We are a consumer brand selling to first-time flyers. We want a palm-sized quadcopter camera drone, made for us under contract, at 100,000 a year.
The maker will be a contract manufacturer with plastics, sheet-metal, machining, casting, finishing and board-assembly shops, and the usual suppliers of motors, cells, cameras, radio modules, connectors and fasteners.

1. Ready to fly, it must fit our gift carton: 210 mm wide, 200 mm long, 40 mm high.
2. It must weigh under 100 g, battery included.
3. It must hover for 13 minutes on a charge and still climb well with a half-used battery.
4. It sends 720p video, looking forward, to the user's phone, which is also the controller, at up to 50 m in the open. It carries no other payload.
5. It must hold its place and height indoors with no hand on the controls.
6. Beginners drift into walls. At 0.3 m/s it should fly on, and the blades must not strike the wall. If anything blocks a blade, all rotors must stop within a quarter of a second.
7. The power control must be reachable from above. Held down, it must stop the rotors within 2 seconds even if the software has hung. The state of charge must be readable on the drone itself.
8. The user must be able to change the battery, the propellers and the blade protection by hand, and to tell which propeller goes where.
9. It charges on board from a 5 V, 500 mA USB port through our existing Micro-B cables, whose plug bodies measure up to 10.6 by 8.5 mm.
10. It is used in dry weather, at up to 80% humidity.
11. It will be dropped. After a fall of 1 m onto a hard floor it should still fly.

**Design reasoning**

**1. What the brief asks of the rotors**

I design to 83 g, which weighs 0.083 × 9.81 = 0.81 N, or 0.20 N a rotor. The pack sits toward the tail and puts the centre of mass an estimated 3 mm behind the rotors' middle, so each rear rotor lifts about 0.22 N. For climbing I want at least 1.4 times the weight at 3.7 V. The other cases are a drift into a wall at 0.3 m/s and a 1 m fall, which brings 0.81 J.

**2. Propeller size: flight time against motor torque**

The propellers are 76.4 mm across, on axes 92 mm apart across the body and 84 mm along it. That leaves 7.6 mm between neighbouring discs.

- A propeller of about 89 mm would fill the 200 mm length. For the same lift, torque grows with diameter: 1.27 × 89/76.4 = 1.48 mN m, more than the motor's continuous 1.37.
- A 55 mm propeller would make a smaller drone, but hover power grows as the diameter shrinks: 13 × 55/76.4 = 9 minutes.

**3. Direct drive by brushed coreless motors**

Each motor is a standard 8.5 by 20 mm can with a 1 mm shaft.

- Needed: the propeller takes 1.15 mN m for 0.20 N, so a rear motor needs about 1.27 mN m in hover.
- Given: 1.37 mN m continuous at 1.4 A, and 2 mN m at the 2 A cap. The rear pair works at 93% of its rating. As the mass and its centre are estimates, that doesn't yet show that these motors stay cool enough; their heat must be measured over a whole flight.
- Full throttle at 3.7 V is 19,000 rpm. Lift is 4 × 0.20 × (19,000/15,000)² = 1.28 N, or 1.58 times the weight. I count on 1.52.

Gears lose because hover at 15,000 rpm is already near half the free speed of 33,000, where such a motor gives most power. Brushless motors would need six switching transistors each; these need four, as they must also be driven backward to stop in time. The price is brush wear, so a motor must be replaceable. The bearings are the motor's own bronze sleeves.

**4. A cell that lasts 13 minutes, in a pack that slides out**

Hover draws 4.1 A, so a 1000 mAh cell used to 90% lasts 0.9/4.1 = 0.22 h. An 800 mAh cell would save about 4 g and bring hover to about 3.8 A, but 0.72/3.8 gives only 11 minutes.

The pack lies in the middle of the body, between two boards, and slides out at the tail. Slung under the belly, its 27.7 by 58.4 mm plan would cover the place where the downward sensor has to look. A sprung latch on the lid lets go at 3.7 N, pinched against a ledge on the tray. Stops at the front take the push of insertion, so the electrical plug doesn't. The cell has 0.6 mm of height to swell.

**5. One frame from tail to motor**

Tub, arms and motor cups are one PC-ABS moulding. Separate arms would put a joint at the root, where a fall bends them hard. Each arm is two windowed plates, 1.5 mm thick and standing on edge, so little of it blocks the air below the blades. They are 13 mm high at the body and 8 mm at the cup.

A cup takes the lower 11.6 mm of its motor, between three crush ribs set at 8.3 mm for the 8.5 mm can. A soft foot pushes on below.

**6. Keeping blades off walls**

A clip-on polycarbonate guard carries a rim whose inner edge is 4.9 mm outside the blade tips. Its estimated stiffness is 2 N/mm, so a drift at 0.3 m/s gives 0.3 × √(2000 × 0.083) = 3.9 N. The middle rib is estimated to reach the blade at about 4.5 N. Beyond that, the controller sees a blocked motor. After 0.1 s it cuts that motor's power and drives the other three backward until they stand.

**7. A propeller that fits by thumb and stays on**

The PA12 hub grips the shaft over only 2.2 mm, in a 0.97 mm bore, so about 30 N presses it on. A pip under each clockwise blade matches one under the arm that carries it.

**8. Boards, button and eye**

- The upper board carries the motor stages, inertial sensor, barometer, charger and switch. The lower one carries Wi-Fi, the camera's socket, the USB socket and an optical-flow sensor looking down. Barometer and flow sensor hold height and place.
- Each motor stage is a bridge of four transistors. In hover its second transistor in series costs 0.04 V. The flyback diode that a single transistor needs would cost about 0.4 V for a third of the time, so hover draws no more.
- Held for 0.5 s, the button makes a timer chip cut the gate drive of the motors' transistors without the firmware.
- A light guide under the canopy shows the charge in four bars.
- The camera is pressed into the nose panel, and foam holds it on its shoulder.
- The USB recess is 11.2 mm wide and open downward, for the 10.6 mm plug.

**9. Leads that must pass through the arms**

Each motor's two 0.6 mm leads turn inside the foot and run in a groove under the arm. The groove is 1.5 mm wide and is pinched to 1 mm at three places to grip them. The 3.4 by 1.3 mm plug passes the 5.1 mm bore under the cup and a 2.3 by 5.1 mm opening into the body. A fold of 12 mm spare lets it reach its socket. The antenna is stuck inside the belly cover, away from these leads.

**Making**

- At 100,000 a year all the plastic pieces are injection moulded, with 0.8° draft on most standing walls.
- Frame: four slides form the windows, the nose and the battery bay. The bay's rails close by only 0.08 mm a face, so that slide must be polished.
- Canopy and nose panel, ABS: side slides for the snap barbs. The nose panel's gate lies 0.1 mm from the frame and is cut flush.
- Belly cover, button, battery tray and lid: ABS. Light guide: SAN. Feet: TPE.
- Propellers, PA12: moulds with a twisted parting, one for each hand. The bore pin is ground to within 0.005 mm.
- Bezel: moulded ABS, chromed. Boards: FR4, with parts placed and soldered. Foams: die cut.
- Bought: motors, cell, camera, radio module, flow sensor, connectors, switch, antenna, and eight 1.4 by 4 mm screws.

**Assembly**

1. Thread the motor plugs through the cups and press in the motors, with like hands on each diagonal. Lay the leads and push on the feet.
2. Join bezel, camera and foam to the nose panel and snap it in.
3. Screw in the lower board from below, plug in the camera, and screw on the belly cover.
4. Screw in the upper board from above and press down its five plugs.
5. Cement the light guide and button into the canopy and snap it on.
6. Clip on the guards. Press on the propellers, first conditioned to room moisture.
7. Solder the cell to its protection board, lay both in the tray, weld the lid and slide the pack in.

For a new motor, the canopy comes off by pressing its barbs in through the side windows. The foot is pulled off and the motor pushed out.

**Check against the brief**

1. Size: met, 183 by 173 by 36 mm, inside 210 by 200 by 40.
2. Mass: met, 83 g by estimate, under the 100 g.
3. Flight time: 0.22 h calculated, to be tested. Climb: 1.52 times the weight, to be tested.
4. Video: the camera gives 720p. Whether the radio module can send it, and over 50 m, is to be tested.
5. Holding place and height: to be tested.
6. Drift at 0.3 m/s: 3.9 N against about 4.5 N, to be tested. At walking pace the rib will touch the blade and the drone will come down. Stop within a quarter of a second: not shown yet. A propeller and its winding have an inertia of about 140 g mm². With the power merely cut after 0.1 s, they would coast even at constant hover drag for 1.4 × 10⁻⁷ × 1,570/0.00115 = 0.19 s, and longer as the drag fades, which is too long. Driven backward at the 2 A cap, with air drag adding 0.55 mN m on average, they stop even from a full cell's 19,800 rpm in 1.4 × 10⁻⁷ × 2,070/0.00255 = 0.11 s, or 0.21 s in all. That leaves only 0.04 s to spare, and it counts on a steady 2 A. The bridges drive in pulses and are open between them, so the mean is lower. To stop in 0.15 s, the motor's mean torque must be at least 1.4 × 10⁻⁷ × 2,070/0.15 − 0.00055 = 0.0014 N m. Whether the pulses give that has to be worked out from the winding's inductance, then timed.
7. Power control: the stop is met by estimate, to be timed; safe reach is to be tried. Once the power goes, only air drag and a motor friction of 0.1 A × 1.06 mN m/A = 0.11 mN m slow the rotors. The drag is 0.00115/1,570² = 4.7 × 10⁻¹⁰ N m times the speed squared, so from any speed they coast for at most (π/2) × 1.4 × 10⁻⁷/√(4.7 × 10⁻¹⁰ × 1.1 × 10⁻⁴) = 0.97 s. A timer at 1.5 s would leave them only 0.5 s. Mine acts at 0.5 s, so they stand by about 1.5 s; the other 0.5 s is there because friction and inertia are both estimates. The button can be reached from above, but its centre is only √(46² + 29²) − 38.2 = 16 mm from the circles of the rear blade tips, where no guard covers them. Whether a beginner's finger keeps clear must be tried on a model with the rotors still; if not, the guards must reach round that side. Charge display: to be tested, as one clear plate joins the four bars and may spread light between them.
8. Changes by hand: met for the battery's latch, at 3.7 N, and for telling the propellers apart, by the pips. The pull of the pack's three contacts comes after the latch and has to be measured. The guard's clip and the propeller's 30 N are to be tested; a dry spare may need about 40 N.
9. Charging: not shown for the largest plug. It clears the top of its recess by only 0.1 mm, which the tolerances of frame, socket and plug can use up, so the recess must be made higher. A charge takes 2 h at 0.5 A plus the final taper.
10. Dry weather: met; the body is vented, not sealed. 80% humidity: to be tested. There the loosest propeller, if it were PA6 with a 0.96 mm bore, would grip with an estimated 2 mN m, no more than the peak torque, and a hub that slips can come off in flight. PA12 takes up less water. In its 0.97 mm bore about the same squeeze is left, 0.022 mm, but the nylon keeps a stiffness of about 1 GPa against 0.65, so it grips with an estimated 2 × 1/0.65 = 3.1 mN m, 1.5 times the peak.
11. Fall: missed on a hard floor. The arms see an estimated 2 MPa per newton on a foot, so about 25 N brings them to 50 MPa. Absorbing 0.81 J at 25 N takes 32 mm of travel, which isn't there. Thicker arms would add mass and block air, and as drawn an arm can crack. The sharp corners at the arm roots don't help. The roots must be rounded, the feet made softer and up to 3 mm taller, and the plates thickened until the drone survives drops from 1 m. The flight time has hardly any to spare, so the added mass needs a larger cell and bay; past 83/0.93 = 89 g in all, where the rear motors reach their continuous rating, it needs stronger motors too. The model that follows has none of these changes, and that holds up its release.

Volume: the processes suit 100,000 a year; not costed.

design.py (build123d, millimetres) builds the pieces and their assembly, and ends with product, the parts list, where each made piece names the folder of its shop programs. Its other words: bodies: what moves as one, the first standing still; joins: how the copies of a body hold; joints: a tree, each at 0 in the pose drawn; after: joints that move first; holds_by: the pair that keeps a setting, or hand, or load; stops: copies that meet at the end of a range; followers: pushed along until they touch; cables: drawn only; order: each copy with the way it comes from, and how far; show: about six seconds of the product at work; comes_out: pulls right out; limbs: a latch, tab or flap that bends as part of its piece; yearly: how many are made in a year; spec: the ratings, loads, sizes and flows of such a product; drives: what moves each axis; tools: tool points with their payload; balances: it walks, flies, swims or balances. Part 1 of 2:

FILE: design.py
"""Palm-sized camera quadcopter: four coreless motors on a moulded truss frame, with clip-on guards."""
import functools
import math

from build123d import *


# ---- Rotors. The nose looks along -y, so the drone's own right is -x.
MOTOR_X, MOTOR_Y = 46, 42
MOTOR_D, MOTOR_L, SHAFT_D, SHAFT_OUT = 8.5, 20, 1, 5  # standard 8520 coreless motor
MOTOR_Z = 8.4
HUB_D, HUB_H, HUB_GAP, HUB_BORE = 4.2, 6.8, 0.6, 0.97  # the bore's core pin is ground to size it within 0.005, dry as moulded
HUB_GRIP, HUB_RELIEF = 2.2, 1.06  # the bore grips at its deep end only, so that a thumb's 30 N presses it on
DIMPLE_D, DIMPLE_H = 1.2, 0.3  # the gate's mark lies in this dimple on the hub
PIP_D, PIP_H, PIP_R, PIP_AT = 1.2, 0.25, 7, (40.1, 36.6)  # a pip under each clockwise blade and under the arms that carry them
PROP_Z = MOTOR_Z + MOTOR_L + HUB_GAP
# name, side in x, side in y, hand (+1 anticlockwise from above), angle of the blades
ROTORS = [("front right", -1, -1, 1, -47), ("front left", 1, -1, -1, 51), ("rear left", 1, 1, 1, -48), ("rear right", -1, 1, -1, 46)]
# radius, leading edge y and z, trailing edge y and z, thickness
BLADE = [(1.0, 1.0, 3.6, -1.0, 2.2, 1.2), (3.4, 2.0, 3.7, -3.2, 1.0, 1.1), (7, 2.8, 3.8, -5.2, 0.6, 1.0), (11, 3.2, 3.8, -5.5, 0.8, 1.0),
         (16, 3.3, 3.8, -4.8, 1.3, 0.9), (21.5, 3.0, 3.7, -3.7, 2.0, 0.9), (27, 2.6, 3.6, -2.8, 2.5, 0.8), (32.5, 2.2, 3.5, -2.1, 2.8, 0.8),
         (38.2, 1.8, 3.4, -1.6, 3.0, 0.7)]
BLADE_EDGE = 0.4  # the edges keep a land so that they fill

# ---- Body
WALL, THIN, DRAFT = 1.2, 0.9, 0.8
SHUT_ANGLE = 4  # the lean of faces along which a mould's steel shuts on steel
CORNER_R, BILGE_R = 0.6, 0.5  # inside the frame's tub: its upright corners, and where the bilge meets the side walls and the rails
HALF_W, CREASE, SIDE_BOW = 18.3, 14.8, 0.5
NOSE, TAIL = (-32, -29.6, -26.8), (38.5, 36.4, 33.8)  # y on the centre line, at the crease and at the side
# Sections of the canopy: x, y of the nose, z in the middle and at the ends, radius of the brow
ROOF = [(0, NOSE[0], 30, 28.6, 4.4), (CREASE, NOSE[1], 29, 27.7, 4), (19, -26.2, 25.9, 25.4, 2.4)]
CREASE_R = 4
KEEL_Z, BILGE_Z, CHINE_Z, FLOOR_Z = 7.2, 8.1, 10.9, 9.3
SEAM_Z, CHEEK_Z, CHEEK_Y, TRANSOM_Y, SEAM_GAP = 25.3, 21.2, -26.4, 32.6, 0.1
ARCH_W, ARCH_Z, ARCH_R = 25.2, 24.6, 4.2
TRANSOM_Z = (28.9, 28.1, 25.9)
SHOULDER_X, SHOULDER_Y, SHOULDER_Z = (4.6, 6, 12.4), 41.2, (27.6, 29.2)
CANOPY_WALL = 1
GATE_W, GATE_POCKET, GATE_POCKET_Z = 2.6, 0.45, 27.4  # the mark of the canopy's gate lies in a pocket inside the tail wall
HOOK_Y, HOOK_W, HOOK_X, HOOK_Z, BARB, CATCH_PLAY = 6, 3.6, 17.3, 20, 0.5, 0.15
RING_Y, RING_OD, RING_ID = 13, 13.7, 11.3
BARS, BAR_W = [(2.6, 10.6), (-2.8, 8.4), (-8.2, 6.4), (-13.6, 5.4)], 1.9  # y, length
GUIDE_Z, GUIDE_W, GUIDE_Y = 27.2, 15, (-16, 21)
GUIDE_PADS = [(x, y) for x in (-5.9, 5.9) for y in (-11, 19.2)]
PEG_X, PEG_Y, PEG_D, EYE_D, BUTTON_ARM_W, BUTTON_ARM_T = 4, -2.6, 1.5, 3.8, 1.4, 1  # the button hangs from the light guide on two spring arms

# ---- Arms: each is two plates, given by two points on the outer face
OUTER_PLATE, INNER_PLATE = ((HALF_W, 26.2), (41, 41)), ((HALF_W, 9.2), (44.5, 37))
PLATE_T, RECESS, ARM_EDGE_R = 1.5, 0.3, 0.4
ARM_LOW, TOP_FALL, LOW_FALL = 12.2, 0.37, 0.15
OUTER_WINDOW, INNER_WINDOW = (21, 38.6), (21.2, 43)  # x at each end of the recess
BAR_WIDE, BAR_HIGH, GROOVE_W, GROOVE_H, WIRE_D = 3.6, 2.4, 1.5, 1.2, 0.6
PINCH_X, PINCH_W = (22, 29, 36), 1  # where the groove narrows and grips the two leads
PLUG_WAY = ((14.9, 17.2), (8.7, 13.8))  # opening under each arm for the motor's plug, which also vents the body
CUP_R, CUP_Z, CUP_WAIST, CUP_TAPER = 5.55, (7, 20), 16, 0.16
CUP_BORE, CRUSH_RIBS, CRUSH_TIP, CRUSH_FLANK = MOTOR_D - 0.2, 3, 0.1, 30
SPIGOT_R, SPIGOT_BORE, SPIGOT_Z, FOOT_GRIP, FUNNEL = 3.65, 2.55, 3.2, 0.2, 0.6  # the motor's plug passes through the bore
LUG_R, LUG_Y, LUG_Z = 6.5, (2.5, 5.2), (8.5, 18)
HEEL_R, HEEL_X, HEEL_Z = 6.25, (-2, -0.2), (10, 18.4)  # heels under and over the ends of the guard's clip
FOOT_R, FOOT_SOLE_R, FOOT_STEP_Z, FLUTES, FLUTE_W, FLUTE_DEEP = (4.9, 4.15), 3.5, 1.3, 4, 2.2, 0.25
FOOT_KEY_W, FOOT_KEY_Z = 1.1, 4.5

# ---- Guards
GUARD_ANGLE, GUARD_R, GUARD_RIM, GUARD_RIB, GUARD_T = 41, 45.3, 2.2, 2.2, 2.4
GUARD_SPREAD, GUARD_RIB_Y, GUARD_HUB, GUARD_EDGE_R = 45.5, -1.6, 9.8, 0.45
DISH_Z, DISH_R, DISH_CROSS_R = 15.7, 65.5, 121
WEB_W, WEB_ROOT, WEB_SINK = 1.9, 1.6, 0.3
COLLAR_R, COLLAR_WRAP, COLLAR_Z, LIP_R, COLLAR_GRIP = 6.7, 116, (8.6, 20), 7.7, 0.03
FLARE_FROM, FLARE, ROOT_BLEND = 88, 0.35, 1.2  # the clip thickens toward its lips, and the ribs blend into it

# ---- Nose
PANEL_W, PANEL_H, PANEL_R, LENS_Z = 22.4, 14.2, 3, 16.2
LEDGE_Y, POST_X, POST_Y = -29.4, (10.2, 11.9), -24.9
BEZEL_OD, BEZEL_ID, BEZEL_T, BEZEL_Y = 11.8, 9, 1.2, -31.2
CAMERA_W, CAMERA_Y, CAMERA_L, BARREL_D, BARREL_L = 8.5, -29.7, 5.3, 7, 1.8  # M7 lens in an 8.5 mm holder

# ---- Battery
CELL = (25, 50, 8)  # bare 802550 pouch cell; its pocket is 25.6 by 51.4 at the least
PACK_W, PACK_Y, PACK_END, PACK_Z = 27.7, -20, 38.4, (12.1, 22.6)  # leaves the cell 0.6 to swell
BAY_PLAY, STOP_X = 0.2, (11.8, 13)
CELL_Y, CONTACT_Z, CONTACT_X = -14.5, 19.6, 3  # minus, thermistor and plus, CONTACT_X apart
POCKET_R, POCKET_FLOOR_R = 0.6, (0.25, 0.45)  # upright corners in the tray; corners at the floor of the board's pocket and of the cell's
SOCKET, LID_T = (10, 3, 4), 1
LID_Z = PACK_Z[1] - LID_T
PACK_BOARD_W, PACK_BOARD_Z, TAB_X, TAB_W, TAB_Z = 25, (13.2, 20.4, 21.5), 9.3, 4, 18.4  # the protection board stands across the front of the pack
LATCH_W, LATCH_T, LATCH_ROOT, LATCH_Z, LATCH_BARB, LATCH_DIP = 8.6, (1.6, 1.3), (24.8, 26.6), 24.2, 1, 1.45  # it lets go at 3.7 N
LATCH_TOP = LATCH_Z + LATCH_T[0]
SPINE_Y, SPINE_H = 13, 0.6  # a raised strip on the lid stiffens the root of the latch
LEDGE_OUT, LEDGE_LIP = 6, 1.2  # the finger ledge of the pack
GRIP_Y, GRIP_W, GRIP_DEEP = (39.3, 40.5), 0.5, 0.25  # grooves across the thumb pad and its shoulders
BAY_Z, BAY_X = (PACK_Z[0] - BAY_PLAY / 2, PACK_Z[1] + BAY_PLAY), (PACK_W / 2 + 0.02, PACK_W / 2 + 0.3)  # half widths at the bottom and the top
RIB_Y, RIB_X, BULKHEAD_Y = (-18.6, 19), 12.6, -22.1
KERB_Z, BAY_TAPER = 13.6, 0.08  # the rails of the bay close in by this toward the plug, which centres the pack and frees the mould's slide

# ---- Boards, belly and screws
BOARD_T = 0.8
FLIGHT_Z, FLIGHT_W, FLIGHT_Y, EAR_X, EAR_W = 23.9, 28, (-23.4, 24), 17.45, 4.6
FLIGHT_NOTCH = (5.3, -20.2)  # the link's wires come up past this corner
VIDEO_Z, VIDEO_W, VIDEO_Y = 7.8, 24.4, (-18, 24)
USB, USB_X, USB_TAB = (7.5, 5, 2.45), 13.7, (13, 9.4)  # USB Micro-B socket on the left side: width, depth, height; its mouth; the board's tab under it
PORT_X, PORT_W, PORT_Z = 14.8, 11.2, 14.2  # the recess takes the largest Micro-B plug, 10.6 by 8.5
FLIGHT_TOP, VIDEO_TOP = FLIGHT_Z + BOARD_T, VIDEO_Z + BOARD_T
SCREW_D, SCREW_L, PILOT_D, CLEAR_D, BOSS_R = 1.4, 4, 1.1, 1.6, 1.6
FLIGHT_SCREWS = [(-15.6, 0), (15.6, 0)]
VIDEO_SCREWS = [(-10.1, 12), (10.1, -7.4)]
BELLY_SCREWS = [(x, y) for x in (-10.8, 10.8) for y in (-20.8, 28.5)]
BELLY_W, BELLY_Y, BELLY_Z, BELLY_R, BELLY_SLOPE, BELLY_WALL = 28.4, (-25.8, 33), 5.1, 4, 20, 1.1
BELLY_PLAY, BELLY_HOLE_D, BELLY_HEAD_D = 0.2, 1.8, 3.2
HATCH_W, HATCH_Y, HATCH_Z = 25.2, (-24.4, 31.6), 8.8  # the hatch is narrowest at HATCH_Z
VENTS, VENT_PITCH, VENT_W, VENT_Y = 7, 2.8, 1.4, (-17, 7)
FLOW_AT, WIFI_AT, FLEX_AT, LINK_AT, ANTENNA_AT = (0, 14), (-1.6, 0), (0, -16.4), (8.3, -18.6), (0, 28.8)  # sockets are placed by their mouths
MOTOR_SOCKET_X, MOTOR_SOCKET_Y, PLUG_PITCH, PLUG_OUT, PLUG_Z = 12.3, 10.4, 1.2, 0.3, (0.25, 1.55)
LINK_WIRES, LINK_PADS_AT, LINK_PAD_PITCH, LINK_Y, BARO_AT = 5, (10.5, -13.9), 1.3, -21.1, (-8, -19.6)
SWITCH_H, SWITCH_TRAVEL, BUTTON_LIFT = 1.5, 0.25, 0.3  # the button's free lift keeps the canopy from holding the switch down
BUTTON_Z = FLIGHT_TOP + SWITCH_H

LOW = (Align.CENTER, Align.CENTER, Align.MIN)
SLOPE, SHUT = math.tan(math.radians(DRAFT)), math.tan(math.radians(SHUT_ANGLE))
WAIST_Y = (NOSE[2] + TAIL[2]) / 2
# The upright corners in the tub: ribs, bulkhead, screw bosses and corner facets at the side wall, the pack's stops at the bulkhead, and the posts at the nose
TUB_CORNERS = [*[(HALF_W - WALL, y + side * WALL / 2) for y in (*RIB_Y, BULKHEAD_Y - WALL / 2) for side in (-1, 1)], *[(EAR_X, side * BOSS_R / 2) for side in (-1, 1)],
               *[(HALF_W - WALL, ends[2]) for ends in (NOSE, TAIL)], *[(x, BULKHEAD_Y) for x in STOP_X], (POST_X[1], LEDGE_Y)]
GROOVE_WAY = (Vector(*INNER_PLATE[1]) - Vector(*INNER_PLATE[0])).normalized()


# ======== Shapes that several pieces share

def block(x, y, z):
    """A box between the given pairs of coordinates."""
    (x0, x1), (y0, y1), (z0, z1) = sorted(x), sorted(y), sorted(z)
    return Solid.make_box(x1 - x0, y1 - y0, z1 - z0, Plane((x0, y0, z0)))


def both_sides(shape):
    return [shape, shape.mirror(Plane.YZ)]


def four_ways(shape):
    return [*both_sides(shape), *both_sides(shape.mirror(Plane.XZ))]


def outline(points, plane=Plane.XY, radius=0):
    """A polygon on a plane, with its corners rounded."""
    with BuildSketch(plane) as sketch:
        with BuildLine():
            Polyline(*points, close=True)
        make_face()
        if radius:
            fillet(sketch.vertices(), radius)
    return sketch.sketch


def pad(width, span, radius, z):
    """A rounded rectangle about the centre line, from span[0] to span[1] in y."""
    return outline([(-width / 2, span[0]), (width / 2, span[0]), (width / 2, span[1]), (-width / 2, span[1])], Plane.XY.offset(z), radius)


def rib(x, y, z, slope=SLOPE):
    """A rib of the given size at its top, which thickens downward by the draft."""
    grow = (z[1] - z[0]) * slope
    (x0, x1), (y0, y1) = sorted(x), sorted(y)
    levels = [Wire.make_polygon([(x0 - g, y0 - g, h), (x1 + g, y0 - g, h), (x1 + g, y1 + g, h), (x0 - g, y1 + g, h)]) for g, h in ((grow, z[0]), (0, z[1]))]
    return Solid.make_loft(levels, ruled=True)


def boss(at, radius, z):
    return Solid.make_cone(radius + (z[1] - z[0]) * SLOPE, radius, z[1] - z[0], Plane((*at, z[0])))


def plan(inset, z):
    """The body seen from above: bowed nose, sides and tail, a facet at each corner."""
    with BuildSketch(Plane.XY.offset(z)) as sketch:
        with BuildLine():
            for ends in (NOSE, TAIL):
                ThreePointArc((-CREASE, ends[1]), (0, ends[0]), (CREASE, ends[1]))
            for s in (-1, 1):
                Line((s * CREASE, NOSE[1]), (s * HALF_W, NOSE[2]))
                ThreePointArc((s * HALF_W, NOSE[2]), (s * (HALF_W + SIDE_BOW), WAIST_Y), (s * HALF_W, TAIL[2]))
                Line((s * HALF_W, TAIL[2]), (s * CREASE, TAIL[1]))
        make_face()
        if inset:
            offset(amount=-inset, kind=Kind.INTERSECTION)
    return sketch.sketch


@functools.cache
def hull(inset):
    """The frame's tub, or with an inset the room in it; it narrows downward by the draft."""
    with BuildPart() as part:
        loft([plan(inset + (SEAM_Z - z) * SLOPE, z) for z in (4, 32)], ruled=True)
        with BuildSketch(Plane.XZ):
            with BuildLine():
                run = (HALF_W - 0.15) - (CREASE - 0.2)
                corner = (CREASE - 0.2 - 0.35 * inset, BILGE_Z + inset * (FLOOR_Z - BILGE_Z) / WALL)
                high = (corner[0] + 2 * run, corner[1] + 2 * (CHINE_Z - BILGE_Z))
                Polyline(corner, high, (high[0], 33), (-high[0], 33), (-high[0], high[1]), (-corner[0], corner[1]))
                if inset:
                    Line(corner, (-corner[0], corner[1]))
                else:
                    ThreePointArc(corner, (0, KEEL_Z), (-corner[0], corner[1]))
            make_face()
        extrude(amount=50, both=True, mode=Mode.INTERSECT)
    return part.part


def roof_profile(k, inset, side):
    """The canopy's outline from the side at one section: upright nose, round brow, arched roof."""
    x, front, top, ends, brow = ROOF[k]
    across, along, down = [(0, 1, 1), (0.4, 0.9, 1), (1.5, 0.1, 0.2)][k]  # how a wall of 1 mm moves this section
    front, top, ends, back, base = front + inset * along, top - inset * down, ends - inset * down, TAIL[0] + 2, 19 - inset
    with BuildSketch(Plane.YZ.offset(side * (x - inset * across))) as sketch:
        with BuildLine():
            lean = (ends - CHEEK_Z) * SLOPE * 1.5
            Polyline((back, ends - 0.3), (back, base), (front - (CHEEK_Z - base) * SLOPE * 1.5, base), (front + lean, ends))
            ThreePointArc((front + lean, ends), ((front + back) / 2, top), (back, ends - 0.3))
        make_face()
        fillet(sketch.vertices().filter_by(lambda v: v.Y > CHEEK_Z).sort_by(Axis.X)[0], brow - inset)
    return sketch.sketch


@functools.cache
def roof(inset):
    """The canopy's skin as a solid, or with an inset the room under it: a crowned middle and a facet on each side."""
    with BuildPart() as part:
        loft([roof_profile(1, inset, -1), roof_profile(0, inset, 1), roof_profile(1, inset, 1)])
        for side in (-1, 1):
            loft([roof_profile(1, inset, side), roof_profile(2, inset, side)], ruled=True)
        if not inset:
            on_crease = lambda e: abs(abs(e.center().X) - CREASE) < 0.01 and e.bounding_box().size.X < 0.01 and e.center().Z > 20 and e.center().Y < TAIL[1]
            fillet(part.edges().filter_by(on_crease), CREASE_R)
    return part.part


def flanks():
    """What lies between the body's two bowed sides."""
    radius = ((TAIL[2] - WAIST_Y) ** 2 + SIDE_BOW ** 2) / (2 * SIDE_BOW)
    end = HALF_W + SIDE_BOW - radius + math.sqrt(radius ** 2 - 45 ** 2)
    with BuildPart() as part:
        with BuildSketch():
            with BuildLine():
                for s in (-1, 1):
                    ThreePointArc((s * end, WAIST_Y - 45), (s * (HALF_W + SIDE_BOW), WAIST_Y), (s * end, WAIST_Y + 45))
                    Line((-end, WAIST_Y + s * 45), (end, WAIST_Y + s * 45))
            make_face()
        extrude(amount=35)
    return part.part


def nose_arch(grow):
    """The part of the frame that rises round the nose panel."""
    w, z = ARCH_W / 2 + grow, ARCH_Z + grow
    with BuildPart() as part:
        extrude(outline([(-w, 12), (w, 12), (w, z), (-w, z)], Plane.XZ.offset(-CHEEK_Y), ARCH_R + grow), amount=14, dir=(0, -1, 0))
    return part.part


def transom(lower=0):
    """What the tail wall is cut from: it rises behind the canopy to the roof's section."""
    with BuildPart() as part:
        with BuildSketch(Plane.XZ.offset(-TRANSOM_Y)):
            with BuildLine():
                crown, crease, side = (z - lower for z in TRANSOM_Z)
                edge = (HALF_W + 0.5, side - 0.5 * (crease - side) / (HALF_W - CREASE))
                ThreePointArc((-CREASE, crease), (0, crown), (CREASE, crease))
                Polyline((CREASE, crease), edge, (edge[0], 20), (-edge[0], 20), (-edge[0], edge[1]), (-CREASE, crease))
            make_face()
        extrude(amount=-20)
    return part.part


def arm_top(x):
    return SEAM_Z - TOP_FALL * (x - HALF_W)


def arm_low(x):
    return ARM_LOW - LOW_FALL * (x - HALF_W)


def on_plate(plate, x, depth=0):
    """The point at x on a line that runs depth inside a plate's outer face."""
    (x0, y0), (x1, y1) = plate
    rise = (y1 - y0) / (x1 - x0)
    return x, y0 + rise * (x - x0) + depth * math.hypot(1, rise) * (1 if plate is INNER_PLATE else -1)


def arm_band(low, top):
    """All between two lines that fall outward like the arm's edges."""
    with BuildPart() as part:
        extrude(outline([(15, low(15)), (50, low(50)), (50, top(50)), (15, top(15))], Plane.XZ), amount=50, dir=(0, 1, 0))
    return part.part


def arm_wedge(outer, inner, ends, start=16):
    """The wedge between two lines along the plates; it narrows downward by the draft."""
    def level(z):
        lean, shorter = (18 - z) * SLOPE, (SEAM_Z - z) * SLOPE
        corners = [on_plate(INNER_PLATE, start + shorter, inner + lean), on_plate(INNER_PLATE, ends[1] - shorter, inner + lean),
                   on_plate(OUTER_PLATE, ends[0] - shorter, outer + lean), on_plate(OUTER_PLATE, start + shorter, outer + lean)]
        return Wire.make_polygon([(*p, z) for p in corners])
    return Solid.make_loft([level(5), level(28)], ruled=True)


def window_tool(plate, reach):
    """The window in an arm plate and the recess round it, drawn out along the mould's slide."""
    (start, end), pull = (OUTER_WINDOW, Vector(0, 1, 0)) if plate is OUTER_PLATE else (INNER_WINDOW, Vector(1, 0, 0))
    along = (Vector(*plate[1]) - Vector(*plate[0])).normalized()
    face = Plane(origin=(*plate[0], 0), x_dir=along, z_dir=along.cross(Vector(0, 0, 1)))
    point = lambda x, z: ((x - HALF_W) / along.X, z)
    recess = [point(start, arm_low(start) + 2.4), point(end, arm_low(end) + 2.4), point(end, arm_top(end) - 1.3), point(start, arm_top(start) - 1.3)]
    a, b, c = start + 0.9, end - 0.7, start + 3
    window = [point(a, arm_low(a) + 3.1), point(b, arm_low(b) + 3.1), point(b, arm_top(b) - 1.9), point(c, arm_top(c) - 1.9)]
    with BuildPart() as part:
        for corners, radius, depth in ((recess, 0.9, RECESS), (window, 0.6, PLATE_T + 0.3)):
            sunk = depth / abs(face.z_dir.dot(pull))
            extrude(outline(corners, face, radius).moved(Pos(-pull * sunk)), amount=sunk + reach, dir=pull)
    return part.part


def groove_tool():
    """The wire groove under the inner plate, from inside the body to inside the foot."""
    sides = (BAR_WIDE - GROOVE_W) / 2, (BAR_WIDE + GROOVE_W) / 2
    start = PLUG_WAY[0][1] - 0.2
    corners = [on_plate(INNER_PLATE, start, sides[0]), on_plate(INNER_PLATE, MOTOR_X, sides[0]), on_plate(INNER_PLATE, MOTOR_X - 1.1, sides[1]), on_plate(INNER_PLATE, start, sides[1])]
    with BuildSketch(Plane.XY.offset(2)) as mouth:
        add(outline(corners))
        offset(amount=12 * SLOPE, kind=Kind.INTERSECTION)
    with BuildPart() as part:
        loft([outline(corners, Plane.XY.offset(14)), mouth.sketch], ruled=True)
        add(arm_band(lambda x: 1, lambda x: arm_low(x) + GROOVE_H), mode=Mode.INTERSECT)
        for x in PINCH_X:
            station = Plane((*on_plate(INNER_PLATE, x, BAR_WIDE / 2), 0), x_dir=GROOVE_WAY, z_dir=(0, 0, 1))
            for s in (-1, 1):
                extrude(outline([(-0.4, s * PINCH_W / 2), (0.4, s * PINCH_W / 2), (1, s * GROOVE_W), (-1, s * GROOVE_W)], station), amount=15, dir=(0, 0, 1), mode=Mode.SUBTRACT)
    return part.part


def bay_tool(end):
    """The battery bay with the notch for its latch, from the front ribs to y = end; it widens upward like the pack."""
    def section(y):
        g = BAY_TAPER * (TAIL[0] - y) / (TAIL[0] - PACK_Y)
        half = [(BAY_X[0] - g, BAY_Z[0] + g), (BAY_X[1] - g, BAY_Z[1] - g)]
        return Wire.make_polygon([(x, y, z) for x, z in half] + [(-x, y, z) for x, z in half[::-1]])

    with BuildPart() as part:
        add(Solid.make_loft([section(RIB_Y[0] - 1), section(end)], ruled=True))
        add(block((-LATCH_W / 2 - 0.3, LATCH_W / 2 + 0.3), (TAIL[1] - 1, end), (BAY_Z[1] - 1, LATCH_TOP + BAY_PLAY)))
    return part.part


def port_tool(grow=0):
    """The recess of the charging port, open downward, with the window for the plug and the notch for the board's tab."""
    w, lean = PORT_W / 2 + grow, PORT_Z * SLOPE
    levels = [Wire.make_polygon([(PORT_X - grow - g, -w - g, z), (24, -w - g, z), (24, w + g, z), (PORT_X - grow - g, w + g, z)]) for g, z in ((lean, 0), (0, PORT_Z + grow))]
    window, tab = USB[0] / 2 + 0.25 + grow, USB_TAB[1] / 2 + 0.3 + grow
    with BuildPart() as part:
        add(Solid.make_loft(levels, ruled=True))
        add(block((RIB_X - 0.6, PORT_X + 1), (-window, window), (0, VIDEO_TOP + USB[2] + 0.15 + grow)))
        add(block((RIB_X - 0.6, USB_TAB[0] + 0.3 + grow), (-tab, tab), (0, VIDEO_TOP + 0.2 + grow)))
    return part.part


def plug_way():
    """The opening for a motor's plug, which flares toward the underside."""
    (x0, x1), (y0, y1) = PLUG_WAY
    levels = [Wire.make_polygon([(x0, y0 - g, z), (x1, y0 - g, z), (x1, y1 + g, z), (x0, y1 + g, z)]) for g, z in ((0.8, BILGE_Z - 0.5), (0, FLOOR_Z), (0, BAY_Z[0]))]
    return Solid.make_loft(levels, ruled=True)


def grip_grooves():
    return [block((-SHOULDER_X[2], SHOULDER_X[2]), (y - GRIP_W / 2, y + GRIP_W / 2), (SHOULDER_Z[1] - GRIP_DEEP, 31)) for y in GRIP_Y]


def panel_outline(grow, y):
    w, h = PANEL_W / 2 + grow, PANEL_H / 2 + grow
    return outline([(-w, LENS_Z - h), (w, LENS_Z - h), (w, LENS_Z + h), (-w, LENS_Z + h)], Plane.XZ.offset(-y), PANEL_R + grow)


def panel_tool(reach):
    """The nose panel's recess."""
    with BuildPart() as part:
        extrude(panel_outline(SEAM_GAP, LEDGE_Y), amount=reach, dir=(0, -1, 0))
    return part.part


def flex_way():
    """The gap under the bulkhead for the camera's flex and the link wires; it widens downward."""
    return rib((-8.6, 8.6), (BULKHEAD_Y - WALL - 0.25, BULKHEAD_Y + 0.25), (KEEL_Z, BAY_Z[0]), SHUT)


def gate_pocket():
    """Room in the tail wall for the mark of the canopy's gate; it is open at the top, as the canopy comes."""
    back = TAIL[0] - WALL + (GATE_POCKET_Z - SEAM_Z) * SLOPE + GATE_POCKET
    with BuildPart() as part:
        extrude(pad(GATE_W + 2 * GATE_POCKET + 0.4, (back - 2, back), GATE_POCKET, GATE_POCKET_Z), amount=3, dir=(0, 0, 1), taper=-DRAFT)
    return part.part


def hook_window(reach):
    """The window in the side wall that a canopy hook catches in."""
    return block((HOOK_X - 0.4, HALF_W + SIDE_BOW + reach), (HOOK_Y - HOOK_W / 2 - 0.3, HOOK_Y + HOOK_W / 2 + 0.3), (HOOK_Z - 1.7, HOOK_Z + CATCH_PLAY))


# ======== Frame

@functools.cache
def arm():
    """One arm with its motor cup, in the quadrant +x, +y."""
    cup = Location((MOTOR_X, MOTOR_Y, 0), (0, 0, GUARD_ANGLE))
    with BuildPart() as lugs:  # the guard's collar sits between the upper and lower lugs
        for z0, z1 in ((CUP_Z[0], LUG_Z[0]), (LUG_Z[1], CUP_Z[1])):
            for side in (-1, 1):
                add(block((1, 8), (side * LUG_Y[0], side * LUG_Y[1]), (z0, z1)))
        Cylinder(LUG_R, 30, align=LOW, mode=Mode.INTERSECT)
    with BuildPart() as heels:  # they hold the ends of the clip both ways, so that a knock on the rim, up or down, can't tilt the guard off
        for z in ((CUP_Z[0], HEEL_Z[0]), (HEEL_Z[1], CUP_Z[1])):
            for side in (-1, 1):
                add(block(HEEL_X, (side * 4.8, side * 8), z))
        Cylinder(HEEL_R, 30, align=LOW, mode=Mode.INTERSECT)
    with BuildPart() as crush:  # a pointed rib that is crushed by the can, with its lead-in
        r = CUP_BORE / 2
        extrude(outline([(r, MOTOR_Z - 0.3), (r + 0.6, MOTOR_Z - 0.3), (r + 0.6, CUP_Z[1] - 0.6), (r + 0.4, CUP_Z[1] - 0.6), (r, CUP_Z[1] - 2)], Plane.XZ), amount=2, both=True)
        root = CRUSH_TIP / 2 + math.tan(math.radians(CRUSH_FLANK))
        extrude(outline([(r, -CRUSH_TIP / 2), (r + 1, -root), (r + 1, root), (r, CRUSH_TIP / 2)]), amount=CUP_Z[1], dir=(0, 0, 1), mode=Mode.INTERSECT)
    with BuildPart() as part:
        add(arm_wedge(0, 0, (43.5, 45.4)))
        add(arm_band(arm_low, arm_top), mode=Mode.INTERSECT)
        add(arm_wedge(PLATE_T, PLATE_T, (40.9, 42.6), HALF_W + SIDE_BOW + 0.05) & arm_band(lambda x: arm_low(x) + BAR_HIGH, lambda x: 30), mode=Mode.SUBTRACT)
        add(arm_wedge(PLATE_T, BAR_WIDE, (38.4, 39.1), HALF_W + SIDE_BOW + 0.05), mode=Mode.SUBTRACT)
        fillet(part.edges().filter_by(lambda e: e.length > 20 and abs(e.center().Z - arm_top(e.center().X)) < 0.01 and e.bounding_box().size.X > 15), ARM_EDGE_R)
        add(block((10, 25), (0, 40), (SEAM_Z, 30)), mode=Mode.SUBTRACT)
        for plate in (OUTER_PLATE, INNER_PLATE):
            add(window_tool(plate, 1), mode=Mode.SUBTRACT)
        axis, section = Axis((MOTOR_X, MOTOR_Y, 0), (0, 0, 1)), Plane((MOTOR_X, MOTOR_Y, 0), x_dir=(1, 0, 0), z_dir=(0, -1, 0))
        revolve(outline([(0, SPIGOT_Z), (SPIGOT_R - 0.3, SPIGOT_Z), (SPIGOT_R - 0.03, SPIGOT_Z + 0.5), (SPIGOT_R, CUP_Z[0]), (CUP_R - CUP_TAPER, CUP_Z[0]),
                         (CUP_R, CUP_WAIST), (CUP_R - 0.08, CUP_Z[1]), (0, CUP_Z[1])], section), axis)
        add([lugs.part.moved(cup), heels.part.moved(cup)])
        revolve(outline([(0, 0), (SPIGOT_BORE + 0.09, 0), (SPIGOT_BORE, MOTOR_Z - FUNNEL), (SPIGOT_BORE + FUNNEL, MOTOR_Z), (MOTOR_D / 2 + 0.02, MOTOR_Z),
                         (MOTOR_D / 2 + 0.24, CUP_Z[1] - 0.3), (MOTOR_D / 2 + 0.36, CUP_Z[1]), (0, CUP_Z[1])], section), axis, mode=Mode.SUBTRACT)
        add([crush.part.rotate(Axis.Z, k * 360 / CRUSH_RIBS).moved(cup) for k in range(CRUSH_RIBS)])
        add(hull(WALL / 2), mode=Mode.SUBTRACT)
    return part.part


@functools.cache
def make_frame():
    with BuildPart() as rail:  # the pack slides on this, and the bay leaves a kerb on it that guides its side
        extrude(outline([(RIB_X, HATCH_Z), (PLUG_WAY[0][0], HATCH_Z), (PLUG_WAY[0][0] - 0.07, KERB_Z), (RIB_X + 0.07, KERB_Z)], Plane.XZ.offset(-TAIL[0])), amount=TAIL[0] - RIB_Y[0], dir=(0, -1, 0))
    with BuildPart() as inside:
        add(both_sides(rail.part))
        add(both_sides(rib((RIB_X + 0.1, PLUG_WAY[0][0] - 0.2), (BULKHEAD_Y - 0.5, RIB_Y[0]), (HATCH_Z, BAY_Z[0]))))
        add(both_sides(rib((RIB_X + 0.07, BAY_X[0] - 0.07), (RIB_Y[0], TAIL[0]), (BAY_Z[1] - 0.2, FLIGHT_Z))))  # the upper rails run from the tail wall to the front ribs
        add(rib((BAY_X[0], 19), (-PORT_W / 2 - 1, PORT_W / 2 + 1), (FLOOR_Z - 0.5, PORT_Z + 1)))  # housing of the charging port
        for side in (-1, 1):
            for y in RIB_Y:  # these carry the upper rails, and nest the flight board
                add(rib((side * RIB_X, side * 20), (y - WALL / 2, y + WALL / 2), (FLOOR_Z - 0.5, FLIGHT_TOP)))
            add(rib((side * POST_X[0], side * POST_X[1]), (NOSE[0], POST_Y), (FLOOR_Z - 0.5, CHEEK_Z - 0.6)))  # the nose panel hooks behind these
        add(block((-FLIGHT_W / 2 - 0.15, FLIGHT_W / 2 + 0.15), (RIB_Y[0] - 2, RIB_Y[1] + 2), (FLIGHT_Z, 30)), mode=Mode.SUBTRACT)
        add(rib((-19, 19), (BULKHEAD_Y - WALL, BULKHEAD_Y), (BILGE_Z + 0.5, FLIGHT_Z)))
        add(flex_way(), mode=Mode.SUBTRACT)
        add(both_sides(rib(STOP_X, (BULKHEAD_Y - 0.5, PACK_Y - (FLIGHT_Z - LID_Z) * SLOPE), (FLOOR_Z - 0.5, FLIGHT_Z))))  # the pack stops on these, not on its plug
        for x, y in FLIGHT_SCREWS:
            add(boss((x, y), BOSS_R - 0.15, (FLOOR_Z - 0.5, FLIGHT_Z)))
            add(rib((math.copysign(RIB_X + 0.5, x), math.copysign(19, x)), (y - 0.8, y + 0.8), (FLOOR_Z - 0.5, FLIGHT_Z)))
        for screws, z in ((BELLY_SCREWS, BILGE_Z), (VIDEO_SCREWS, VIDEO_TOP)):
            for x, y in screws:
                add(boss((x, y), BOSS_R, (z, BAY_Z[0])))
                add(rib((x, math.copysign(RIB_X + 1, x)), (y - 0.7, y + 0.7), (z, BAY_Z[0])))
        add(hull(WALL / 2).moved(Pos(0, 0, -0.55)), mode=Mode.INTERSECT)
    with BuildPart() as shoulder:  # one on each side of the battery's latch
        extrude(outline([(SHOULDER_X[0], TAIL[0] - 1), (SHOULDER_X[2], TAIL[0] - 2.1), (SHOULDER_X[2], TAIL[0] - 1.6), (SHOULDER_X[1], SHOULDER_Y), (SHOULDER_X[0], SHOULDER_Y)],
                        Plane.XY.offset(SHOULDER_Z[0])), amount=3, dir=(0, 0, 1))
        extrude(outline([(0, 20), (CREASE, 20), (CREASE, TRANSOM_Z[1] - 0.1), (SHOULDER_X[1], SHOULDER_Z[1]), (0, SHOULDER_Z[1])], Plane.XZ), amount=45, dir=(0, 1, 0), mode=Mode.INTERSECT)
        add(grip_grooves(), mode=Mode.SUBTRACT)
    with BuildPart() as part:
        add(block((-20, 20), (CHEEK_Y, 45), (0, SEAM_Z)))
        add([block((-20, 20), (-40, 0), (0, CHEEK_Z)), nose_arch(0), transom()])
        add(hull(0), mode=Mode.INTERSECT)
        add(hull(WALL), mode=Mode.SUBTRACT)
        extrude(pad(HATCH_W, HATCH_Y, 2.5, HATCH_Z), amount=2, both=True, taper=-2 * DRAFT, mode=Mode.SUBTRACT)
        extrude(pad(BELLY_W + 2 * BELLY_PLAY, (BELLY_Y[0] - BELLY_PLAY, BELLY_Y[1] + BELLY_PLAY), BELLY_R + BELLY_PLAY, 0), amount=BILGE_Z, mode=Mode.SUBTRACT)
        add(inside.part)
        upright = part.edges().filter_by(lambda e: e.bounding_box().size.Z > 8)
        fillet([upright.sort_by_distance((side * x, y, LENS_Z))[0] for side in (-1, 1) for x, y in TUB_CORNERS], CORNER_R)
        along = part.edges().filter_by(lambda e: e.bounding_box().size.Y > 10 and CREASE < abs(e.center().X) < HALF_W - WALL / 2)
        fillet(along.filter_by_position(Axis.Z, FLOOR_Z, BAY_Z[0]), BILGE_R)
        add(both_sides(shoulder.part))
        add(four_ways(arm()))
        add([bay_tool(45), panel_tool(5), *four_ways(hook_window(1)), *four_ways(groove_tool())], mode=Mode.SUBTRACT)
        add([*four_ways(plug_way()), port_tool(), gate_pocket()], mode=Mode.SUBTRACT)
        with Locations(*[(sx * PIP_AT[0], sy * PIP_AT[1], arm_low(PIP_AT[0]) - PIP_H) for _, sx, sy, hand, _ in ROTORS if hand < 0]):
            Cylinder(PIP_D / 2, 3 * PIP_H, align=LOW)
        with Locations(*[(x, y, FLIGHT_Z - SCREW_L) for x, y in FLIGHT_SCREWS]):
            Cone(PILOT_D / 2 - 0.03, PILOT_D / 2 + 0.04, 5, align=LOW, mode=Mode.SUBTRACT)
        with Locations(*[(x, y, BILGE_Z - 0.3) for x, y in BELLY_SCREWS + VIDEO_SCREWS]):
            Cone(PILOT_D / 2 + 0.04, PILOT_D / 2 - 0.03, 5, align=LOW, mode=Mode.SUBTRACT)
        mouths = [*[Location((x, y, FLIGHT_Z), (180, 0, 0)) for x, y in FLIGHT_SCREWS], *[Pos(x, y, BILGE_Z) for x, y in BELLY_SCREWS], *[Pos(x, y, VIDEO_TOP) for x, y in VIDEO_SCREWS]]
        with Locations(*mouths):  # lead-in of each pilot hole
            Cone(CLEAR_D / 2, PILOT_D / 2 - 0.05, 0.35, align=LOW, mode=Mode.SUBTRACT)
    return part.part


# ======== Canopy, button and light guide

def below_seam(grow):
    """What the canopy leaves to the frame."""
    with BuildPart() as part:
        add([block((-30, 30), (CHEEK_Y - grow, 60), (0, SEAM_Z + max(grow - SEAM_GAP, 0))), block((-30, 30), (-50, 0), (0, CHEEK_Z + grow))])
        add([nose_arch(grow), block((-ARCH_W / 2, ARCH_W / 2), (CHEEK_Y - 1, 0), (0, ARCH_Z - ARCH_R))])
    return part.part


def lamp_windows(grow):
    """The ring round the button and the four bars of the charge gauge."""
    with BuildSketch(Plane.XY.offset(GUIDE_Z + 0.5)) as sketch:
        with Locations((0, RING_Y)):
            Circle(RING_OD / 2 + grow)
        for y, length in BARS:
            with Locations((0, y)):
                SlotOverall(length + 2 * grow, BAR_W + 2 * grow)
    return sketch.sketch


def canopy_hook():
    with BuildPart() as part:
        tip, top = HOOK_Z - 1.4, SEAM_Z + 1.7
        extrude(outline([(HOOK_X - THIN, tip), (HOOK_X, tip), (HOOK_X + 0.15 + BARB, HOOK_Z - 0.3), (HOOK_X + 0.15 + BARB, HOOK_Z), (HOOK_X, HOOK_Z),
                         (HOOK_X, SEAM_Z), (HOOK_X + 0.5, SEAM_Z), (HOOK_X + 0.5, SEAM_Z + 0.6), (HOOK_X - THIN - 0.1, top)], Plane.XZ), amount=10, dir=(0, 1, 0))
        grow = (top - tip) * SLOPE
        extrude(outline([(HOOK_Y - HOOK_W / 2, tip), (HOOK_Y + HOOK_W / 2, tip), (HOOK_Y + HOOK_W / 2 + grow, top), (HOOK_Y - HOOK_W / 2 - grow, top)], Plane.YZ),
                amount=20, dir=(1, 0, 0), mode=Mode.INTERSECT)
    return part.part


@functools.cache
def make_canopy():
    with BuildPart() as tail:  # the room that the frame's tail wall takes
        add(block((-30, 30), (TRANSOM_Y - SEAM_GAP, 50), (0, 31)))
        extrude(plan(WALL + SEAM_GAP + 0.02, 0), amount=32, mode=Mode.SUBTRACT)
    with BuildPart() as part:
        add(roof(0))
        add(flanks(), mode=Mode.INTERSECT)
        add(roof(CANOPY_WALL), mode=Mode.SUBTRACT)
        add([below_seam(SEAM_GAP), tail.part], mode=Mode.SUBTRACT)
        add(four_ways(canopy_hook()))
        with Locations(*[(x, y, GUIDE_Z + THIN) for x, y in GUIDE_PADS]):
            Cylinder(1, 0.9, align=LOW)
        extrude(lamp_windows(0), amount=4, mode=Mode.SUBTRACT)
    return part.part


def make_light_guide():
    with BuildPart() as part:
        extrude(lamp_windows(-0.15), amount=4)
        add(roof(0).moved(Pos(0, 0, -0.1)), mode=Mode.INTERSECT)
        extrude(pad(GUIDE_W, GUIDE_Y, 1.5, GUIDE_Z), amount=THIN)
        with Locations((0, RING_Y, 0)):
            Cylinder(RING_ID / 2, 32, align=LOW, mode=Mode.SUBTRACT)
        with Locations((0, RING_Y, GUIDE_Z)):  # lead-in for the button
            Cone(RING_ID / 2 + 0.3, RING_ID / 2 - 0.1, 0.4, align=LOW, mode=Mode.SUBTRACT)
        with Locations(*[(side * PEG_X, PEG_Y, BUTTON_Z) for side in (-1, 1)]):
            Cone(PEG_D / 2 - 0.15, PEG_D / 2, GUIDE_Z - BUTTON_Z, align=LOW)
    return part.part


def make_button():
    """Touches the switch at z = 0. Its eyes are cemented on the light guide's pegs, so it comes centred with the canopy; its flange stops under the guide."""
    r, flange, top = RING_ID / 2 - 0.2, GUIDE_Z - BUTTON_LIFT - BUTTON_Z, ROOF[0][2] - 0.1 - BUTTON_Z
    with BuildPart() as part:
        with BuildSketch(Plane.XZ):
            with BuildLine():
                Polyline((0, top), (0, 0), (0.9, 0), (0.95, top - 1.1), (r - 1, top - 1.2), (r - THIN, flange - THIN), (r + 1, flange - THIN), (r + 1, flange),
                         (r, flange), (r - 0.03, top - 0.45), (r - 0.3, top - 0.2))
                TangentArc((0, top), (r - 0.3, top - 0.2), tangent=(1, 0))
            make_face()
        revolve(axis=Axis.Z)
        for side in (-1, 1):
            add(block((side * PEG_X - BUTTON_ARM_W / 2, side * PEG_X + BUTTON_ARM_W / 2), (PEG_Y - RING_Y, -4.6), (flange - THIN, flange - THIN + BUTTON_ARM_T)))
        with Locations(*[(side * PEG_X, PEG_Y - RING_Y, flange - THIN) for side in (-1, 1)]):
            Cylinder(EYE_D / 2, THIN + BUTTON_LIFT, align=LOW)
            Cylinder(PEG_D / 2 + 0.05, 2, align=LOW, mode=Mode.SUBTRACT)
    return part.part


# ======== Nose

def nose_skin(inset):
    """The nose's bow at the height of the lens, as an upright cylinder."""
    sag = NOSE[1] - NOSE[0]
    radius = (CREASE ** 2 + sag ** 2) / (2 * sag)
    return Solid.make_cylinder(radius - 0.1 - inset, 30, Plane((0, NOSE[0] + radius, 0), x_dir=(0, 1, 0), z_dir=(0, 0, 1)))


PANEL_HOOK_X, PANEL_HOOK_H = POST_X[0] - 0.2, 4


@functools.cache
def make_nose_panel():
    axis, section = Axis((0, 0, LENS_Z), (0, 1, 0)), Plane.XY.offset(LENS_Z)
    with BuildPart() as hook:
        x, catch = PANEL_HOOK_X, POST_Y + 0.1 + CATCH_PLAY
        extrude(outline([(x - 1.06, LEDGE_Y - 0.3), (x, LEDGE_Y - 0.3), (x, catch), (x + BARB, catch), (x + BARB, catch + 0.15), (x - 0.1, catch + 1), (x - 1, catch + 1)], section),
                amount=PANEL_HOOK_H / 2, both=True)
        lean = 6.2 * SLOPE
        extrude(outline([(LEDGE_Y - 0.4, LENS_Z - PANEL_HOOK_H / 2), (LEDGE_Y + 5.8, LENS_Z - PANEL_HOOK_H / 2 + lean), (LEDGE_Y + 5.8, LENS_Z + PANEL_HOOK_H / 2 - lean),
                         (LEDGE_Y - 0.4, LENS_Z + PANEL_HOOK_H / 2)], Plane.YZ), amount=20, dir=(1, 0, 0), mode=Mode.INTERSECT)
    with BuildPart() as crush:  # a rib that centres the camera; the foam behind it keeps it on its shoulder
        x = CAMERA_W / 2 - 0.04
        extrude(outline([(x, CAMERA_Y - 0.2), (x + 0.5, CAMERA_Y - 0.2), (x + 0.5, CAMERA_Y + 3.9), (x + 0.2, CAMERA_Y + 3.9), (x, CAMERA_Y + 3.3)], section), amount=0.6, both=True)
    with BuildPart() as part:
        extrude(panel_outline(0, LEDGE_Y), amount=4, dir=(0, -1, 0))
        add(nose_skin(0), mode=Mode.INTERSECT)
        add(nose_skin(1) & block((-8.6, 8.6), (-40, 0), (0, 30)), mode=Mode.SUBTRACT)
        revolve(outline([(0, BEZEL_Y), (6.7, BEZEL_Y), (6.7, CAMERA_Y - 0.5), (6.2, CAMERA_Y), (0, CAMERA_Y)], section), axis)
        revolve(outline([(0, -34), (BEZEL_OD / 2 + 0.1, -34), (BEZEL_OD / 2 + 0.1, BEZEL_Y), (0, BEZEL_Y)], section), axis, mode=Mode.SUBTRACT)  # seat of the bezel
        spigot = BEZEL_ID / 2 - 0.1
        revolve(outline([(0, BEZEL_Y - 1), (spigot - 0.2, BEZEL_Y - 1), (spigot, BEZEL_Y - 0.8), (spigot, BEZEL_Y), (0, BEZEL_Y)], section), axis)
        with BuildSketch(Plane.XZ.offset(-CAMERA_Y + 1.3)):  # pocket of the camera
            with Locations((0, LENS_Z)):
                RectangleRounded(CAMERA_W + 2.7, CAMERA_W + 2.7, 1)
        extrude(amount=-5.3, taper=DRAFT)
        with BuildSketch(Plane.XZ.offset(-CAMERA_Y)):
            with Locations((0, LENS_Z)):
                Rectangle(CAMERA_W + 0.2, CAMERA_W + 0.2)
        extrude(amount=-5, taper=-DRAFT, mode=Mode.SUBTRACT)
        add([crush.part.rotate(axis, turn) for turn in (0, 90, 180, 270)])
        revolve(outline([(0, -34), (3.5, -34), (3.5, BEZEL_Y - 0.8), (3, BEZEL_Y - 0.25), (2.7, BEZEL_Y - 0.25), (1.7, CAMERA_Y - 0.7), (1.7, CAMERA_Y + 1), (0, CAMERA_Y + 1)], section),
                axis, mode=Mode.SUBTRACT)  # stepped lens hood
        add(both_sides(hook.part))
    return part.part


def make_bezel():
    with BuildPart() as part:
        with BuildSketch():
            Circle(BEZEL_OD / 2)
            Circle(BEZEL_ID / 2, mode=Mode.SUBTRACT)
        extrude(amount=BEZEL_T)
        chamfer(part.edges().group_by(Axis.Z)[-1], 0.25)
    return part.part


# ======== Belly cover

@functools.cache
def make_belly_cover():
    depth, inset = BILGE_Z - BELLY_Z, BELLY_WALL / math.cos(math.radians(BELLY_SLOPE))
    with BuildPart() as bosses:
        with Locations(*[(x, y, BELLY_Z + 0.5) for x, y in BELLY_SCREWS]):
            Cylinder(2.55, depth - 0.5, align=LOW)
    with BuildPart() as room:
        extrude(pad(BELLY_W - 2 * inset, (BELLY_Y[0] + inset, BELLY_Y[1] - inset), BELLY_R - inset, BILGE_Z), amount=depth - BELLY_WALL, dir=(0, 0, -1), taper=BELLY_SLOPE)
        add(bosses.part, mode=Mode.SUBTRACT)
    with BuildPart() as part:
        extrude(pad(BELLY_W, BELLY_Y, BELLY_R, BILGE_Z), amount=depth, dir=(0, 0, -1), taper=BELLY_SLOPE)
        fillet(part.edges().group_by(Axis.Z)[0], 0.6)
        add(room.part, mode=Mode.SUBTRACT)
        with BuildSketch(Plane.XY.offset(BELLY_Z - 1)):
            with Locations((0, sum(VENT_Y) / 2)), GridLocations(VENT_PITCH, 0, VENTS, 1):
                SlotOverall(VENT_Y[1] - VENT_Y[0], VENT_W, rotation=90)
            with Locations(FLOW_AT):
                Circle(2.4)
            with Locations(*BELLY_SCREWS):
                Circle(BELLY_HOLE_D / 2)
        extrude(amount=5, mode=Mode.SUBTRACT)
        with Locations(*[(x, y, BELLY_Z - 1) for x, y in BELLY_SCREWS]):
            Cylinder(BELLY_HEAD_D / 2, depth - BELLY_WALL + 1, align=LOW, mode=Mode.SUBTRACT)
    return part.part


# ======== Guard, foot and propellers

def dish(high, low, root=0):
    """What lies between two copies of the guard's dished face, raised by high and low; the lower one sinks by root toward the hub."""
    reach = GUARD_R + 8
    rise = lambda x: DISH_Z + DISH_R - math.sqrt(DISH_R ** 2 - x ** 2)
    axis = Axis((0, 0, DISH_Z + DISH_CROSS_R), (1, 0, 0))
    with BuildPart() as part:
        with BuildSketch(Plane.XZ):
            with BuildLine():
                upper = [(x, rise(x) + high) for x in (-14, 20, reach)]
                lower = [(x, rise(x) + low - root * ((GUARD_R - x) / (GUARD_R - GUARD_HUB)) ** 2) for x in (-14, 20, reach)]
                ThreePointArc(*upper)
                ThreePointArc(*lower)
                for end in (0, -1):
                    Line(upper[end], lower[end])
            make_face()
        revolve(axis=axis, revolution_arc=90)
    return part.part.rotate(axis, -45)


COLLAR_WAIST = DISH_Z - GUARD_T / 2

@functools.cache
def make_guard():
    """Along +x from the motor's axis: a C-shaped clip, three ribs and the arc, all on one dished face."""
    spread = math.tan(math.radians(GUARD_SPREAD))
    side = lambda x, out: (x, GUARD_RIB_Y + spread * x + out * math.hypot(1, spread))
    with BuildSketch() as window:
        add(outline([((GUARD_RIB / 2 - side(0, -GUARD_RIB / 2)[1]) / spread, GUARD_RIB / 2), (60, GUARD_RIB / 2), side(60, -GUARD_RIB / 2)]))
        Circle(GUARD_R - GUARD_RIM, mode=Mode.INTERSECT)
        Circle(GUARD_HUB, mode=Mode.SUBTRACT)
        fillet(window.vertices().filter_by(lambda v: v.X > 20), 2.4)
        fillet(window.vertices().filter_by(lambda v: v.X < 11), 1.5)
    with BuildSketch() as fan:
        near, far = side(2, GUARD_RIB / 2), side(60, GUARD_RIB / 2)
        add(outline([(near[0], -near[1]), (far[0], -far[1]), far, near]))
        Circle(GUARD_R, mode=Mode.INTERSECT)
        fillet(fan.vertices().filter_by(lambda v: v.X > 20), 4.2)
        add([window.sketch, window.sketch.mirror(Plane.XZ)], mode=Mode.SUBTRACT)

    def clip(z):
        lean = abs(z - COLLAR_WAIST) * SLOPE
        wrap, tip = math.radians(COLLAR_WRAP), math.radians(COLLAR_WRAP - 2)
        ray = lambda r, a, back: (r * math.cos(a) + back * math.sin(a), r * math.sin(a) - back * math.cos(a))
        root, neck = ray(COLLAR_R - lean, math.radians(FLARE_FROM), 0), ray(COLLAR_R + FLARE - lean, wrap - (1.15 - lean) / COLLAR_R, 0)
        half = [root, neck, ray(LIP_R - lean, tip, 0.9 - lean), ray(LIP_R - lean, tip, lean - 0.2), ray(4, wrap, lean)]
        with BuildSketch(Plane.XY.offset(z)) as sketch:
            with BuildLine():
                ThreePointArc(root, (COLLAR_R - lean, 0), (root[0], -root[1]))
                Polyline(*half, *[(x, -y) for x, y in half[::-1]])
            make_face()
        return sketch.sketch

    with BuildPart() as blend:
        with BuildSketch(Plane.XZ):
            with BuildLine():
                top, toe = (COLLAR_R - 0.15, DISH_Z + 0.3 + ROOT_BLEND), (COLLAR_R + ROOT_BLEND, DISH_Z + 0.15)
                Polyline(top, (top[0], COLLAR_WAIST), (toe[0], COLLAR_WAIST), toe)
                RadiusArc(toe, top, 1.5 * ROOT_BLEND)
            make_face()
        revolve(axis=Axis.Z)
        near, far = side(2, GUARD_RIB / 2 - GUARD_EDGE_R - 0.1), side(12, GUARD_RIB / 2 - GUARD_EDGE_R - 0.1)
        extrude(outline([(near[0], -near[1]), (far[0], -far[1]), far, near]), amount=30, dir=(0, 0, 1), mode=Mode.INTERSECT)
    with BuildPart() as rebates:  # the cup's heels lie in these, inside the ends of the clip
        for z in ((COLLAR_Z[0] - 1, HEEL_Z[0] + 0.1), (HEEL_Z[1] - 0.1, COLLAR_Z[1] + 1)):
            add(block((-8, HEEL_X[1] + 0.15), (-8, 8), z))
        Cylinder(HEEL_R + 0.05, 30, align=LOW, mode=Mode.INTERSECT)
        add(block((HEEL_X[0], HEEL_X[1] + 0.15), (-9, 9), (COLLAR_Z[0] - 1, HEEL_Z[0] + 0.1)))  # the lower heels show in a notch
    with BuildPart() as part:
        extrude(fan.sketch, amount=45, dir=(0, 0, 1))
        add(dish(0, -GUARD_T), mode=Mode.INTERSECT)
        skins = part.faces().sort_by(SortBy.AREA).filter_by(lambda f: len(f.inner_wires()) == 2)
        fillet([e for f in skins for e in f.edges() if e.center().X > 2.5], GUARD_EDGE_R)
        add(dish(-GUARD_T / 2, WEB_SINK - GUARD_T, WEB_ROOT) & block((2, GUARD_R - 6), (-WEB_W / 2, WEB_W / 2), (0, 45)))
        loft([clip(z) for z in (COLLAR_Z[0], COLLAR_WAIST, COLLAR_Z[1])], ruled=True)
        add(blend.part)
        add(rebates.part, mode=Mode.SUBTRACT)
        bore = lambda z: CUP_R - COLLAR_GRIP + (z - CUP_WAIST) * CUP_TAPER / (CUP_WAIST - CUP_Z[0])  # follows the cup's taper, and is sprung open by it
        revolve(outline([(0, 5), (bore(5), 5), (bore(22), 22), (0, 22)], Plane.XZ), Axis.Z, mode=Mode.SUBTRACT)
        for s in (-1, 1):  # notches for the cup's upper lugs
            add(block((0.85, 8), (s * (LUG_Y[0] - 0.15), s * (LUG_Y[1] + 0.15)), (LUG_Z[1] - 0.1, 22)), mode=Mode.SUBTRACT)
    return part.part


def make_foot():
    """The notch for the motor's leads looks along -x; a key under it enters the spigot's slot, and clocks the foot."""
    top = CUP_Z[0]
    with BuildPart() as flute:
        extrude(outline([(FOOT_R[1] - FLUTE_DEEP, FOOT_STEP_Z), (FOOT_R[0] - FLUTE_DEEP, top), (6, top), (6, 0), (FOOT_R[1] - FLUTE_DEEP, 0)], Plane.XZ), amount=FLUTE_W / 2 + 1, both=True)
        extrude(outline([(-FLUTE_W / 2 - 0.2, 0), (FLUTE_W / 2 + 0.2, 0), (FLUTE_W / 2, top), (-FLUTE_W / 2, top)], Plane.YZ), amount=7, dir=(1, 0, 0), mode=Mode.INTERSECT)
    with BuildPart() as part:
        with BuildSketch(Plane.XZ) as section:
            add(outline([(0, 0), (FOOT_SOLE_R, 0), (FOOT_R[1] - FLUTE_DEEP - 0.05, FOOT_STEP_Z - 0.2), (FOOT_R[1], FOOT_STEP_Z), (FOOT_R[0], top), (SPIGOT_R + 0.2, top),
                         (SPIGOT_R - FOOT_GRIP, top - 0.6), (SPIGOT_R - FOOT_GRIP - 0.05, SPIGOT_Z - 0.2), (2.5, 1.4), (0, 1.4)]))
            fillet(section.vertices().filter_by(lambda v: v.X > 3 and v.Y < 0.1), 0.6)
        revolve(axis=Axis.Z)
        add([flute.part.rotate(Axis.Z, (k + 0.5) * 360 / FLUTES) for k in range(FLUTES)], mode=Mode.SUBTRACT)
        add(block((-6, -2), (-1.6, 1.6), (top - 1.4, top + 1)), mode=Mode.SUBTRACT)
        add(block((-SPIGOT_R, -SPIGOT_BORE + 0.1), (-FOOT_KEY_W / 2, FOOT_KEY_W / 2), (1.2, FOOT_KEY_Z)))
    return part.part


def blade_rows(count=19):
    """The blade's rows at even steps along it, on smooth curves through the given ones."""
    slopes = [[(v - u) / (b[0] - a[0]) for u, v in zip(a, b)] for a, b in zip([BLADE[0], *BLADE[:-1]], [*BLADE[1:], BLADE[-1]])]
    rows = []
    for step in range(count):
        radius = BLADE[0][0] + (BLADE[-1][0] - BLADE[0][0]) * step / (count - 1)
        k = max(i for i, row in enumerate(BLADE[:-1]) if row[0] <= radius)
        h = BLADE[k + 1][0] - BLADE[k][0]
        t = (radius - BLADE[k][0]) / h
        rows.append([(1 + 2 * t) * (1 - t) ** 2 * a + t * (1 - t) ** 2 * h * p + t * t * (3 - 2 * t) * b + t * t * (t - 1) * h * q
                     for a, b, p, q in zip(BLADE[k], BLADE[k + 1], slopes[k], slopes[k + 1])])
    return rows


def aerofoil(row, hand):
    """A blade's section: round back, nearly flat face, thickest at a third of the chord."""
    radius, lead_y, lead_z, trail_y, trail_z, thick = row
    at = lambda t, lift: (hand * (lead_y + t * (trail_y - lead_y)), lead_z + t * (trail_z - lead_z) + lift)
    edge, back = BLADE_EDGE / 2, thick - 0.25
    with BuildSketch(Plane.YZ.offset(radius)) as sketch:
        with BuildLine():
            Spline(at(0, edge), at(0.15, 0.85 * back), at(0.4, back), at(0.7, 0.8 * back), at(1, edge))
            Line(at(1, edge), at(1, -edge))
            Spline(at(1, -edge), at(0.5, -0.25), at(0, -edge))
            Line(at(0, -edge), at(0, edge))
        make_face()
    return sketch.sketch


@functools.cache
def propeller(hand):
    r = HUB_D / 2
    with BuildPart() as blade:
        loft([aerofoil(row, hand) for row in blade_rows()])
        if hand < 0:
            _, lead_y, lead_z, trail_y, trail_z, _ = next(row for row in BLADE if row[0] == PIP_R)
            with Locations((PIP_R, hand * (lead_y + trail_y) / 2, (lead_z + trail_z) / 2 - 0.5 - PIP_H)):
                Cone(PIP_D / 2 - 0.1, PIP_D / 2, 0.6 + PIP_H, align=LOW)
    with BuildPart() as part:
        with BuildSketch(Plane.XZ):
            with BuildLine():
                Polyline((0, HUB_H), (0, 0), (r - 0.15, 0), (r, 3.2), (r - 0.02, HUB_H - r + 0.02))
                TangentArc((0, HUB_H), (r - 0.02, HUB_H - r + 0.02), tangent=(1, 0))
            make_face()
        revolve(axis=Axis.Z)
        add([blade.part, blade.part.rotate(Axis.Z, 180)])
        seat = SHAFT_OUT - HUB_GAP  # the shaft bottoms here, which keeps the hub off the can
        revolve(outline([(0, 0), (HUB_RELIEF / 2 + 0.3, 0), (HUB_RELIEF / 2, 0.4), (HUB_RELIEF / 2, seat - HUB_GRIP - 0.2), (HUB_BORE / 2, seat - HUB_GRIP), (HUB_BORE / 2, seat), (0, seat)],
                        Plane.XZ), Axis.Z, mode=Mode.SUBTRACT)
        with Locations((0, 0, HUB_H - DIMPLE_H)):
            Cylinder(DIMPLE_D / 2, 1, align=LOW, mode=Mode.SUBTRACT)
    return part.part
